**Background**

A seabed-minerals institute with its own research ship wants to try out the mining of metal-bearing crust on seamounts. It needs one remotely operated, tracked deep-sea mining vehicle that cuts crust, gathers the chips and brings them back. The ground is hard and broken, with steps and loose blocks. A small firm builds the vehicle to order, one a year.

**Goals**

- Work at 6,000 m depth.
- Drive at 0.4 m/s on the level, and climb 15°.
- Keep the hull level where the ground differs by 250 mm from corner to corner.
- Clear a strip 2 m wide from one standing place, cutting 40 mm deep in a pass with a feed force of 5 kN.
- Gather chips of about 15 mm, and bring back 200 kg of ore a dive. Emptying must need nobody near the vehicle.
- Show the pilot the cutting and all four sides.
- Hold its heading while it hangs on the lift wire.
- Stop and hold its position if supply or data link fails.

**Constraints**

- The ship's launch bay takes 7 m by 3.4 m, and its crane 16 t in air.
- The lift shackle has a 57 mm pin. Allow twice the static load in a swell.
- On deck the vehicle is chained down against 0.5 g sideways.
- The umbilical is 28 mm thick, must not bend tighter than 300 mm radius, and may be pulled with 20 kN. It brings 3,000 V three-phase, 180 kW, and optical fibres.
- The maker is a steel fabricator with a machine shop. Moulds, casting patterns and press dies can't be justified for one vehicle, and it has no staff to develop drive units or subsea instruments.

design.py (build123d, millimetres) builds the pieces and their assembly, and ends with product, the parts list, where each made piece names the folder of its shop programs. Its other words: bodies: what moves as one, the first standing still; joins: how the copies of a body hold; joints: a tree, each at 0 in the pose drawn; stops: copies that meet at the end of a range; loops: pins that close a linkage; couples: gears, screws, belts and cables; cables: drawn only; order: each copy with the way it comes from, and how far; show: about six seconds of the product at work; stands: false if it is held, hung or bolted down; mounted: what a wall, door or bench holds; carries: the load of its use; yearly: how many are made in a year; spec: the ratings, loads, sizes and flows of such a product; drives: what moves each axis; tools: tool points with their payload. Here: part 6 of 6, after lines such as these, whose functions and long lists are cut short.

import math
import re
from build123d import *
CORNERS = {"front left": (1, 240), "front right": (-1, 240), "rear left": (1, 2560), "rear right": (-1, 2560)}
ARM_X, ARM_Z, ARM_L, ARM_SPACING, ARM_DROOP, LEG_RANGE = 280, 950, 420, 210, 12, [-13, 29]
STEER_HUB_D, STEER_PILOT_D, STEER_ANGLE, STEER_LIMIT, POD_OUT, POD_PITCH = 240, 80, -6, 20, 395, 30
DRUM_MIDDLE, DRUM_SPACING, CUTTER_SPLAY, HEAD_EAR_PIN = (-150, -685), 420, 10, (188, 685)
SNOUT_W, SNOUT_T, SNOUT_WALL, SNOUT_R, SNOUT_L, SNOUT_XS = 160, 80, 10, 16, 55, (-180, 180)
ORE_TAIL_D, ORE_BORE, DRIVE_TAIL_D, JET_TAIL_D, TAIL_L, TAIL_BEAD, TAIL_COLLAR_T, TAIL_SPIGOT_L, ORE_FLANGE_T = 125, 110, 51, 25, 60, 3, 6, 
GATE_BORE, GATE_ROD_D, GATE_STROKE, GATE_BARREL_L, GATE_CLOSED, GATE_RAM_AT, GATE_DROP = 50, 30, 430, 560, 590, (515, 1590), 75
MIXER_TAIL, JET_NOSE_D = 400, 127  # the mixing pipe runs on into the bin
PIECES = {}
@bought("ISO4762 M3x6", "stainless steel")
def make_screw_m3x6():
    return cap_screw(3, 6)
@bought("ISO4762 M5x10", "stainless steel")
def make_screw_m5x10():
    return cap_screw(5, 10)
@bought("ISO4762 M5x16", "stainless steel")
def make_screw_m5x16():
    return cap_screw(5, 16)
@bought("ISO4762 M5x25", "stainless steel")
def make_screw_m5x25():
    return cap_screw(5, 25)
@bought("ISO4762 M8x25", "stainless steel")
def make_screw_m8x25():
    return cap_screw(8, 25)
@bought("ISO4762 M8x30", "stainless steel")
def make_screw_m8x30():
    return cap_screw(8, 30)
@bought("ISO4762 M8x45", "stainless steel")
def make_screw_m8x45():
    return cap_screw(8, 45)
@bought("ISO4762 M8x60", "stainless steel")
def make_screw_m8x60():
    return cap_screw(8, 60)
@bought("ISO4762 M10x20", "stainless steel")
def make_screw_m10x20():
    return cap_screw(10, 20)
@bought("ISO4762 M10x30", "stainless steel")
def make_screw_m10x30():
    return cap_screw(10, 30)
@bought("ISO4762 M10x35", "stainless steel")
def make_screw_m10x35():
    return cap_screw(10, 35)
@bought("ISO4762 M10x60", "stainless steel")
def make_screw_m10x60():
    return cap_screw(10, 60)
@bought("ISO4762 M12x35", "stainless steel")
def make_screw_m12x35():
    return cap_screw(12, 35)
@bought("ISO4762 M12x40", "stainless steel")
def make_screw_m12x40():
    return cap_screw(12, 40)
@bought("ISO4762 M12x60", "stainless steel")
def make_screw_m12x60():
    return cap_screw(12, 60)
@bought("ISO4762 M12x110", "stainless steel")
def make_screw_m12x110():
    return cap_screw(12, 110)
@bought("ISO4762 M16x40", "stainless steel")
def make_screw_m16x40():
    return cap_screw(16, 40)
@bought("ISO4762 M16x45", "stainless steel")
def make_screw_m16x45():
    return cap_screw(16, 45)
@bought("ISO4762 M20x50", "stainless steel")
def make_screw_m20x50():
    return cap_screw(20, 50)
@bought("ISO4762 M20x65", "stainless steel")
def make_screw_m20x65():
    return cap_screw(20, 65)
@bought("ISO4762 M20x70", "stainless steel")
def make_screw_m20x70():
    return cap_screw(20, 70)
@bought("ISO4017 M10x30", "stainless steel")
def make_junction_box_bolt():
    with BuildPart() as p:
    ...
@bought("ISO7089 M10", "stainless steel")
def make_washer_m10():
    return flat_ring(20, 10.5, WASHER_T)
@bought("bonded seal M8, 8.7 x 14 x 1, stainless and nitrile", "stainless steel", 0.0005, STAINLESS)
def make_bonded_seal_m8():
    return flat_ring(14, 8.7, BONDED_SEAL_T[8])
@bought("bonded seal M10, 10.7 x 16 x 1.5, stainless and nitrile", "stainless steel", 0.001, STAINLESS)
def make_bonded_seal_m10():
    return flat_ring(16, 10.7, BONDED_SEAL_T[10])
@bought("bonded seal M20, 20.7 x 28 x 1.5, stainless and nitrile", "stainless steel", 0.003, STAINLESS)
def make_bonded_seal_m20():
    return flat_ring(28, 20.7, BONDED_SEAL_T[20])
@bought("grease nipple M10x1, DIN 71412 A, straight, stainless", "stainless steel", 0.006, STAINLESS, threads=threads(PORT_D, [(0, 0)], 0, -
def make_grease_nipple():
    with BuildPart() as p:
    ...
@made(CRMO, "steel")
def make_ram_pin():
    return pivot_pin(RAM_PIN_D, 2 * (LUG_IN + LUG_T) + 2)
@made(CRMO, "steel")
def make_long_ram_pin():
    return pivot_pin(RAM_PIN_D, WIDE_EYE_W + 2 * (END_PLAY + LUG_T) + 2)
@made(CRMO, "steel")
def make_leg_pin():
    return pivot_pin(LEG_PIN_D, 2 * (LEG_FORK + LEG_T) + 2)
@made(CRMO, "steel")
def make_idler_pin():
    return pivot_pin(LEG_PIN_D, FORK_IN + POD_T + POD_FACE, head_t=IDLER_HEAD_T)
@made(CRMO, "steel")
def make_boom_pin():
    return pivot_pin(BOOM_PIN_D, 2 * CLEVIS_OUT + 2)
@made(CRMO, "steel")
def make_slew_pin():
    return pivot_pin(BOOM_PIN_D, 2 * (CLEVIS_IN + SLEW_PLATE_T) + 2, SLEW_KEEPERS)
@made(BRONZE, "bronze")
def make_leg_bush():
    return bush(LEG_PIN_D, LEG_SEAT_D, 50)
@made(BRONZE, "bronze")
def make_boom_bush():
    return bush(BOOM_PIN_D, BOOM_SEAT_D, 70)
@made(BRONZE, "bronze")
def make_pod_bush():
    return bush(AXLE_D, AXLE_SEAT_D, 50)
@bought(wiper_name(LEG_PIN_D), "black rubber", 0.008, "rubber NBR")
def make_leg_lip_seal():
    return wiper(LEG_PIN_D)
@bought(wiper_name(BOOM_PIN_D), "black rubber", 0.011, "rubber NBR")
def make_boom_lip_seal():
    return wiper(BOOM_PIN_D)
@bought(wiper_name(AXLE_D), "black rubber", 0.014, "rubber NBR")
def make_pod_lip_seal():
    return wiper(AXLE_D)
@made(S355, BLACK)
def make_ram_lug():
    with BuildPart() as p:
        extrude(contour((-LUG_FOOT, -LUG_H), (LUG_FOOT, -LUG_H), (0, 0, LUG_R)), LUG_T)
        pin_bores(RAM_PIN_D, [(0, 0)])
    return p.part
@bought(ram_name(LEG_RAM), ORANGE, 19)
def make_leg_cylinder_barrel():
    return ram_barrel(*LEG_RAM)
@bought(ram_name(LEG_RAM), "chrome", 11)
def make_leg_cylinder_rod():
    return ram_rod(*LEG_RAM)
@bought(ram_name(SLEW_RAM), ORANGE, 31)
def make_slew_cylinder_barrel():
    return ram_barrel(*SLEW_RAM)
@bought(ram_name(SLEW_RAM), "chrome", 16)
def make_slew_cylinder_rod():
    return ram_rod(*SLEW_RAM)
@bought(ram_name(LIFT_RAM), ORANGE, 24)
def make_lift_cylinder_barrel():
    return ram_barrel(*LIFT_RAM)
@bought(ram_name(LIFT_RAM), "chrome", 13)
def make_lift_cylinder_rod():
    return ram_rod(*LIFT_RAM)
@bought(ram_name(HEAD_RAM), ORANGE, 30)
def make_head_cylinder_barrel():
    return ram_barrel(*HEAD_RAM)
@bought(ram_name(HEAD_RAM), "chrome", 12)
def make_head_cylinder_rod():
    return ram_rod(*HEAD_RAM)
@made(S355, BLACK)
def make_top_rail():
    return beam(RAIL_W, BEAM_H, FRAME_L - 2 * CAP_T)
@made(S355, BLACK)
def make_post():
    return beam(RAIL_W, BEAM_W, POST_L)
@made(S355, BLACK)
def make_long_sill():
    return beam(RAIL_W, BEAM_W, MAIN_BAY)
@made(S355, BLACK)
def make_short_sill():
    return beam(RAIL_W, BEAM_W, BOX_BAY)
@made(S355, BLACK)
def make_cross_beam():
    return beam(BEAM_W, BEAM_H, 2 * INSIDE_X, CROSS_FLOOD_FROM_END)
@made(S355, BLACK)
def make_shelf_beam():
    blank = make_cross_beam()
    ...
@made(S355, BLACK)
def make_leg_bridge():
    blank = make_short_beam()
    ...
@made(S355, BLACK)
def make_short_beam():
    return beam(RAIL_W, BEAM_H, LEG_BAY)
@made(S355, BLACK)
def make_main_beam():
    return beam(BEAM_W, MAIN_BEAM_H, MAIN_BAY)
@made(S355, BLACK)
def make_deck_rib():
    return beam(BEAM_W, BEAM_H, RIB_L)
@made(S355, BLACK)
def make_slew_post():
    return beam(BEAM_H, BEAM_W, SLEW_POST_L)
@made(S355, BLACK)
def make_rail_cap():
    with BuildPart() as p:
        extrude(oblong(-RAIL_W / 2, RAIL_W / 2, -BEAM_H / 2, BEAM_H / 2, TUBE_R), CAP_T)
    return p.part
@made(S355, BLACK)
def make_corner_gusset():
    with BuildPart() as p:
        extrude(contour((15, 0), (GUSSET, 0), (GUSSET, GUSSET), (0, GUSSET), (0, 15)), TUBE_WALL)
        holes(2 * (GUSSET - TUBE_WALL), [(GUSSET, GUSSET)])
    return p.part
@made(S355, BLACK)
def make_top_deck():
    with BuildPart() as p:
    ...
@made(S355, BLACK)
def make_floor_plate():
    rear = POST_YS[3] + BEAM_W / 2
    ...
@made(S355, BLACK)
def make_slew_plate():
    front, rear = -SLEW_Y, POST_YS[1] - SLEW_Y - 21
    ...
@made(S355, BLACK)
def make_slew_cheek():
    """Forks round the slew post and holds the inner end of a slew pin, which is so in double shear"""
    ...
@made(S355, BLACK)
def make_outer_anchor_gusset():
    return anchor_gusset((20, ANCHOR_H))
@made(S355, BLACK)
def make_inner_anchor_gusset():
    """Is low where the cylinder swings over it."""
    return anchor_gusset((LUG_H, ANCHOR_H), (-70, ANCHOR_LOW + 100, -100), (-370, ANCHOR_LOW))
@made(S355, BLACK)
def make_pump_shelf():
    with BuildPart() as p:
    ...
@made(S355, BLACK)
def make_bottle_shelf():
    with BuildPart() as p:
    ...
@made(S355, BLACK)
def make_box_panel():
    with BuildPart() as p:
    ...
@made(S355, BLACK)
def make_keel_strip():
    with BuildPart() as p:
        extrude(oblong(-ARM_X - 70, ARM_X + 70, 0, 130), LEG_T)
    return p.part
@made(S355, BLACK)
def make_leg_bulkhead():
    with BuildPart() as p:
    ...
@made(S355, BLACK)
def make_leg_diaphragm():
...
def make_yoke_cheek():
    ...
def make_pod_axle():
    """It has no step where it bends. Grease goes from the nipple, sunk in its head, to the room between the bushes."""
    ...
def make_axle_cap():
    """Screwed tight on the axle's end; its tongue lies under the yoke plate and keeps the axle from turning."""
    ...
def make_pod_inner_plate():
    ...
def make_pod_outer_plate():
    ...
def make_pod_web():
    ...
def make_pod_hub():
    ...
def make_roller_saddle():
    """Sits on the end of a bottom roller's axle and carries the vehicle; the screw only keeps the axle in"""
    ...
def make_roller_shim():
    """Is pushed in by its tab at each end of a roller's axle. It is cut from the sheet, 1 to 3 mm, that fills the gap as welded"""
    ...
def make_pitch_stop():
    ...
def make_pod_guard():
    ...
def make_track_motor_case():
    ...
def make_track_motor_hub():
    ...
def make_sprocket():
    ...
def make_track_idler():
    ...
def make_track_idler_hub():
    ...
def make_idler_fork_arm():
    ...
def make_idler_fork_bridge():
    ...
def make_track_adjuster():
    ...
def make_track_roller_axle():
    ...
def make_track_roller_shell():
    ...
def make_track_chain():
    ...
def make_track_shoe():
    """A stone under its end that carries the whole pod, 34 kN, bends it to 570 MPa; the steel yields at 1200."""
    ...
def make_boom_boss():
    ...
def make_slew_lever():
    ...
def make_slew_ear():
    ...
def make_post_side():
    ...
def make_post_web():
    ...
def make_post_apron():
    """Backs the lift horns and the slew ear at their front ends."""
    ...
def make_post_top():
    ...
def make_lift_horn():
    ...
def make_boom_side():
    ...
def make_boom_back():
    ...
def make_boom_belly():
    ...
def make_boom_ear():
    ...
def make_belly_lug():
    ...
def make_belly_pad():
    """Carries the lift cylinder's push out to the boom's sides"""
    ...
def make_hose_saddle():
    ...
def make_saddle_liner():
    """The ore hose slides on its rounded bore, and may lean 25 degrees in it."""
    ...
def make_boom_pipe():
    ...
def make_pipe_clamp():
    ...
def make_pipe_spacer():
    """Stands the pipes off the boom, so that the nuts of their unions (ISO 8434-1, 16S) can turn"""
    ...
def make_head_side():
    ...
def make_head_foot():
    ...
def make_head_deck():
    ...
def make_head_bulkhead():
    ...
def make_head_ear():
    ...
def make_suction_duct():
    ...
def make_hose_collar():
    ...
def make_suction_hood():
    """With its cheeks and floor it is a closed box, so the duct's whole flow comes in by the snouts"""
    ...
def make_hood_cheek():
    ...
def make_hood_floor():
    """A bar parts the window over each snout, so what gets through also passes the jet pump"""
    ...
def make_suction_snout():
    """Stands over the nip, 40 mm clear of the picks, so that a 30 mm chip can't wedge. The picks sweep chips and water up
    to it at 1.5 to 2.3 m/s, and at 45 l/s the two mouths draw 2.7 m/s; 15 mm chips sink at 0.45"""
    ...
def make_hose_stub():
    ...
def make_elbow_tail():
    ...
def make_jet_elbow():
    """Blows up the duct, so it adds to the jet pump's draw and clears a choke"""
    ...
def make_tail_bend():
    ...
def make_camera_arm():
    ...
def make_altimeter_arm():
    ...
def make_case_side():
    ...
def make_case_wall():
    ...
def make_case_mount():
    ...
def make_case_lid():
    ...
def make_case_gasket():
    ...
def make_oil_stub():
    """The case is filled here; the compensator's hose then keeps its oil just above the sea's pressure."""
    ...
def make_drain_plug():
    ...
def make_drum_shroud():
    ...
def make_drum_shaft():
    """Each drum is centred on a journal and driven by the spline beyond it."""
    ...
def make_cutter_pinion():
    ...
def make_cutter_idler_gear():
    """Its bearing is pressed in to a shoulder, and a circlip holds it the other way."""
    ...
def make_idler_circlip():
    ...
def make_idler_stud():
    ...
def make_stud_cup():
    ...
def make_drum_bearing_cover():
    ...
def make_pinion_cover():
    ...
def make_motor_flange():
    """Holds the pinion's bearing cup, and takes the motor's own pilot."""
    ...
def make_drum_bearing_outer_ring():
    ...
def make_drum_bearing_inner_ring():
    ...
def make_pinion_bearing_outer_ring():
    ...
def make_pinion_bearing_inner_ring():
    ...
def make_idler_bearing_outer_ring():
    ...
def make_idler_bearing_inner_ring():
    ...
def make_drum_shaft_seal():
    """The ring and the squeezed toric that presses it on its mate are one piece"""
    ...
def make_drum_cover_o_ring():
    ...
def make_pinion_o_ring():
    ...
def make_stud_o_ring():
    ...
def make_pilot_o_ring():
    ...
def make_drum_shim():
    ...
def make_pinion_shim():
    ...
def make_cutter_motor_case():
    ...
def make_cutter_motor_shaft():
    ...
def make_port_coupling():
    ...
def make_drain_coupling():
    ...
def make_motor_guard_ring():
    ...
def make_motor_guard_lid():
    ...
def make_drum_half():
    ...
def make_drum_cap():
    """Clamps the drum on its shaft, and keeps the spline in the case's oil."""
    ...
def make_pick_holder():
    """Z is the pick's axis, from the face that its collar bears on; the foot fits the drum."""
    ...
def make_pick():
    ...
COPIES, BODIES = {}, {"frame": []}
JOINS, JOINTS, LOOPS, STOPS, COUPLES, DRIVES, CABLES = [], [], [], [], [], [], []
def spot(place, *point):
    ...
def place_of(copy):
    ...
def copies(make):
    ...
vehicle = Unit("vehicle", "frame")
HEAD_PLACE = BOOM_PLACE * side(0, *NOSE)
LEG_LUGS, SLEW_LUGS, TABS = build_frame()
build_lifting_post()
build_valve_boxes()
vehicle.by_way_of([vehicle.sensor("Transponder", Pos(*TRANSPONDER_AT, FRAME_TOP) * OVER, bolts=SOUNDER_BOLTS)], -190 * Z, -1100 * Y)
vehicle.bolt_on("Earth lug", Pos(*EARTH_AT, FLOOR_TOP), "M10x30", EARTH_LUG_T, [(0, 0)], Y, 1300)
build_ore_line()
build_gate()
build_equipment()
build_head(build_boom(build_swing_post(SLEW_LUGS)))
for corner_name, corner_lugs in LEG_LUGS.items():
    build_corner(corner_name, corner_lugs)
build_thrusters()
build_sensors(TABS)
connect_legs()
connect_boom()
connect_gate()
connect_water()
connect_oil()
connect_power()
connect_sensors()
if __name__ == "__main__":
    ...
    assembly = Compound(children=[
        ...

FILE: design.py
        *copies(make_nozzle_o_ring),  # Nozzle o ring
        *copies(make_power_unit),  # Power unit
        *copies(make_water_pump),  # Water pump
        *copies(make_water_strainer),  # Water strainer
        *copies(make_transformer),  # Transformer
        *copies(make_earth_lug),  # Earth lug
        *copies(make_anode),  # Anode
        *copies(make_link_anode),  # Link anode
        *copies(make_reservoir),  # Reservoir
        *copies(make_compensator),  # Compensator
        *copies(make_pressure_filter),  # Pressure filter
        *copies(make_main_compensator),  # Main compensator
        *copies(make_main_compensator_cap),  # Main compensator cap
        *copies(make_compensator_bracket),  # Compensator bracket
        *copies(make_thruster_case),  # Thruster case
        *copies(make_thruster_propeller),  # Thruster propeller
        *copies(make_valve_box),  # Valve box
        *copies(make_ribbed_lid),  # Ribbed lid
        *copies(make_plain_lid),  # Plain lid
        *copies(make_lid_gasket),  # Lid gasket
        *copies(make_valve_bank),  # Valve bank
        *copies(make_valve_driver_board),  # Valve driver board
        *copies(make_standoff),  # Standoff
        *copies(make_bulkhead_connector),  # Bulkhead connector
        *copies(make_junction_box),  # Junction box
        *copies(make_bottle_tube),  # Bottle tube
        *copies(make_blind_cap),  # Blind cap
        *copies(make_connector_cap),  # Connector cap
        *copies(make_bottle_o_ring),  # Bottle o ring
        *copies(make_bottle_cradle),  # Bottle cradle
        *copies(make_bottle_tray),  # Bottle tray
        *copies(make_heat_shoe),  # Heat shoe
        *copies(make_ball_plunger),  # Ball plunger
        *copies(make_tray_buffer_foot),  # Tray buffer foot
        *copies(make_tray_buffer_rubber),  # Tray buffer rubber
        *copies(make_tray_buffer_head),  # Tray buffer head
        *copies(make_earth_terminal),  # Earth terminal
        *copies(make_computer),  # Computer
        *copies(make_multiplexer),  # Multiplexer
        *copies(make_converter),  # Converter
        *copies(make_camera),  # Camera
        *copies(make_lamp),  # Lamp
        *copies(make_sonar),  # Sonar
        *copies(make_altimeter),  # Altimeter
        *copies(make_transponder),  # Transponder
        *copies(make_navigator),  # Navigator
        *copies(make_instrument_bar),  # Instrument bar
        *copies(make_pan_tilt_base),  # Pan tilt base
        *copies(make_pan_tilt_body),  # Pan tilt body
        *copies(make_pan_tilt_cradle),  # Pan tilt cradle
        *copies(make_arm_boss),  # Arm boss
        *copies(make_arm_plate),  # Arm plate
        *copies(make_arm_web),  # Arm web
        *copies(make_upright_side),  # Upright side
        *copies(make_upright_base),  # Upright base
        *copies(make_upright_cap),  # Upright cap
        *copies(make_upright_face),  # Upright face
        *copies(make_steering_actuator_case),  # Steering actuator case
        *copies(make_steering_actuator_output),  # Steering actuator output
        *copies(make_yoke_plate),  # Yoke plate
        *copies(make_yoke_dowel),  # Yoke dowel
        *copies(make_yoke_cheek),  # Yoke cheek
        *copies(make_pod_axle),  # Pod axle
        *copies(make_axle_cap),  # Axle cap
        *copies(make_pod_inner_plate),  # Pod inner plate
        *copies(make_pod_outer_plate),  # Pod outer plate
        *copies(make_pod_web),  # Pod web
        *copies(make_pod_hub),  # Pod hub
        *copies(make_roller_saddle),  # Roller saddle
        *copies(make_roller_shim),  # Roller shim
        *copies(make_pitch_stop),  # Pitch stop
        *copies(make_pod_guard),  # Pod guard
        *copies(make_track_motor_case),  # Track motor case
        *copies(make_track_motor_hub),  # Track motor hub
        *copies(make_sprocket),  # Sprocket
        *copies(make_track_idler),  # Track idler
        *copies(make_track_idler_hub),  # Track idler hub
        *copies(make_idler_fork_arm),  # Idler fork arm
        *copies(make_idler_fork_bridge),  # Idler fork bridge
        *copies(make_track_adjuster),  # Track adjuster
        *copies(make_track_roller_axle),  # Track roller axle
        *copies(make_track_roller_shell),  # Track roller shell
        *copies(make_track_chain),  # Track chain
        *copies(make_track_shoe),  # Track shoe
        *copies(make_boom_boss),  # Boom boss
        *copies(make_slew_lever),  # Slew lever
        *copies(make_slew_ear),  # Slew ear
        *copies(make_post_side),  # Post side
        *copies(make_post_web),  # Post web
        *copies(make_post_apron),  # Post apron
        *copies(make_post_top),  # Post top
        *copies(make_lift_horn),  # Lift horn
        *copies(make_boom_side),  # Boom side
        *copies(make_boom_back),  # Boom back
        *copies(make_boom_belly),  # Boom belly
        *copies(make_boom_ear),  # Boom ear
        *copies(make_belly_lug),  # Belly lug
        *copies(make_belly_pad),  # Belly pad
        *copies(make_hose_saddle),  # Hose saddle
        *copies(make_saddle_liner),  # Saddle liner
        *copies(make_boom_pipe),  # Boom pipe
        *copies(make_pipe_clamp),  # Pipe clamp

        *copies(make_pipe_spacer),  # Pipe spacer
        *copies(make_head_side),  # Head side
        *copies(make_head_foot),  # Head foot
        *copies(make_head_deck),  # Head deck
        *copies(make_head_bulkhead),  # Head bulkhead
        *copies(make_head_ear),  # Head ear
        *copies(make_suction_duct),  # Suction duct
        *copies(make_hose_collar),  # Hose collar
        *copies(make_suction_hood),  # Suction hood
        *copies(make_hood_cheek),  # Hood cheek
        *copies(make_hood_floor),  # Hood floor
        *copies(make_suction_snout),  # Suction snout
        *copies(make_hose_stub),  # Hose stub
        *copies(make_elbow_tail),  # Elbow tail
        *copies(make_jet_elbow),  # Jet elbow
        *copies(make_tail_bend),  # Tail bend
        *copies(make_camera_arm),  # Camera arm
        *copies(make_altimeter_arm),  # Altimeter arm
        *copies(make_case_side),  # Case side
        *copies(make_case_wall),  # Case wall
        *copies(make_case_mount),  # Case mount
        *copies(make_case_lid),  # Case lid
        *copies(make_case_gasket),  # Case gasket
        *copies(make_oil_stub),  # Oil stub
        *copies(make_drain_plug),  # Drain plug
        *copies(make_drum_shroud),  # Drum shroud
        *copies(make_drum_shaft),  # Drum shaft
        *copies(make_cutter_pinion),  # Cutter pinion
        *copies(make_cutter_idler_gear),  # Cutter idler gear
        *copies(make_idler_circlip),  # Idler circlip
        *copies(make_idler_stud),  # Idler stud
        *copies(make_stud_cup),  # Stud cup
        *copies(make_drum_bearing_cover),  # Drum bearing cover
        *copies(make_pinion_cover),  # Pinion cover
        *copies(make_motor_flange),  # Motor flange
        *copies(make_drum_bearing_outer_ring),  # Drum bearing outer ring
        *copies(make_drum_bearing_inner_ring),  # Drum bearing inner ring
        *copies(make_pinion_bearing_outer_ring),  # Pinion bearing outer ring
        *copies(make_pinion_bearing_inner_ring),  # Pinion bearing inner ring
        *copies(make_idler_bearing_outer_ring),  # Idler bearing outer ring
        *copies(make_idler_bearing_inner_ring),  # Idler bearing inner ring
        *copies(make_drum_shaft_seal),  # Drum shaft seal
        *copies(make_drum_cover_o_ring),  # Drum cover o ring
        *copies(make_pinion_o_ring),  # Pinion o ring
        *copies(make_stud_o_ring),  # Stud o ring
        *copies(make_pilot_o_ring),  # Pilot o ring
        *copies(make_drum_shim),  # Drum shim
        *copies(make_pinion_shim),  # Pinion shim
        *copies(make_cutter_motor_case),  # Cutter motor case
        *copies(make_cutter_motor_shaft),  # Cutter motor shaft
        *copies(make_port_coupling),  # Port coupling
        *copies(make_drain_coupling),  # Drain coupling
        *copies(make_motor_guard_ring),  # Motor guard ring
        *copies(make_motor_guard_lid),  # Motor guard lid
        *copies(make_drum_half),  # Drum half
        *copies(make_drum_cap),  # Drum cap
        *copies(make_pick_holder),  # Pick holder
        *copies(make_pick),  # Pick
    ])


def all_corners(joint, value):
    return {f"{name} {joint}": value for name in CORNERS}

product = {
    "name": "Four-track deep-sea mining vehicle",
    "yearly": 1,
    "pieces": PIECES,
    "bodies": BODIES,
    "joins": JOINS,
    "joints": JOINTS,
    "stops": STOPS,
    "loops": LOOPS,
    "couples": COUPLES,
    # Lift and head pitch are rated in the pose as drawn; at the worst end of each range, 210 bar gives 36 kN m of slew, 33 of lift and 19 of head pitch
    "drives": DRIVES,
    "cables": CABLES,
    "order": vehicle.steps,  # each weldment is bored and painted before its bushes, bearings and screws go in
    "tools": [{"on": "Suction hood-1", "at": spot(HEAD_PLACE, *DRUM_MIDDLE), "payload_kg": 500}],
    "carries": [{"on": ["Bin hatch-1"], "newtons": 5000}],  # a full bin
    "stands": False,
    "mounted": ["Lift eye-1"],
    "show": [
        {"move": {**all_corners("pitch", POD_PITCH), **all_corners("steering", -STEER_ANGLE), **all_corners("leg", LEG_RANGE[0]), "left thruster": 720, "right thruster": 720}, "seconds": 1.2},
        {"move": {**all_corners("track", 360), "lift": -32, "head pitch": 28, "camera tilt": 35, "front drum": 360, "rear drum": 360}, "seconds": 1.4},
        {"move": {"slew": 30, "camera pan": 30, "front drum": 1080, "rear drum": 1080}, "seconds": 1.1},
        {"move": {"slew": -30, "camera pan": -15, "front drum": 2160, "rear drum": 2160}, "seconds": 1.6},
        {"move": {**all_corners("track", 720), **all_corners("leg", 20), "front left steering": 20, "front right steering": 20, "slew": 0, "lift": 5, "head pitch": 0, "bin gate": GATE_STROKE}, "seconds": 1.4},
    ],
    # The size is with the pods level; supply and power are estimates
    "spec": {"grams": 14_000_000, "size": [6000, 3000, None], "volts": 3000, "watts": 180_000, "ip": 68, "depth_m": 6000, "flows": [
        {"of": "sea water", "bar": 8, "in": spot(place_of("Hose stub-1"), 0, 0, TAIL_L - 10), "out": spot(place_of("Jet mixing pipe-1"), 0, 0, 10 - MIXER_TAIL)},
        {"of": "sea water", "bar": 1, "in": spot(place_of("Jet nozzle-1"), 0, 0, TAIL_L), "out": spot(place_of("Jet mixing pipe-1"), 0, 0, 10 - MIXER_TAIL), "bore": 100},
        {"of": "sea water", "bar": 1, "in": spot(place_of("Suction snout-1"), 0, 0, SNOUT_L - 10), "out": spot(place_of("Hose collar-1"), 0, 0, TAIL_L), "bore": 35},
    ]},
}
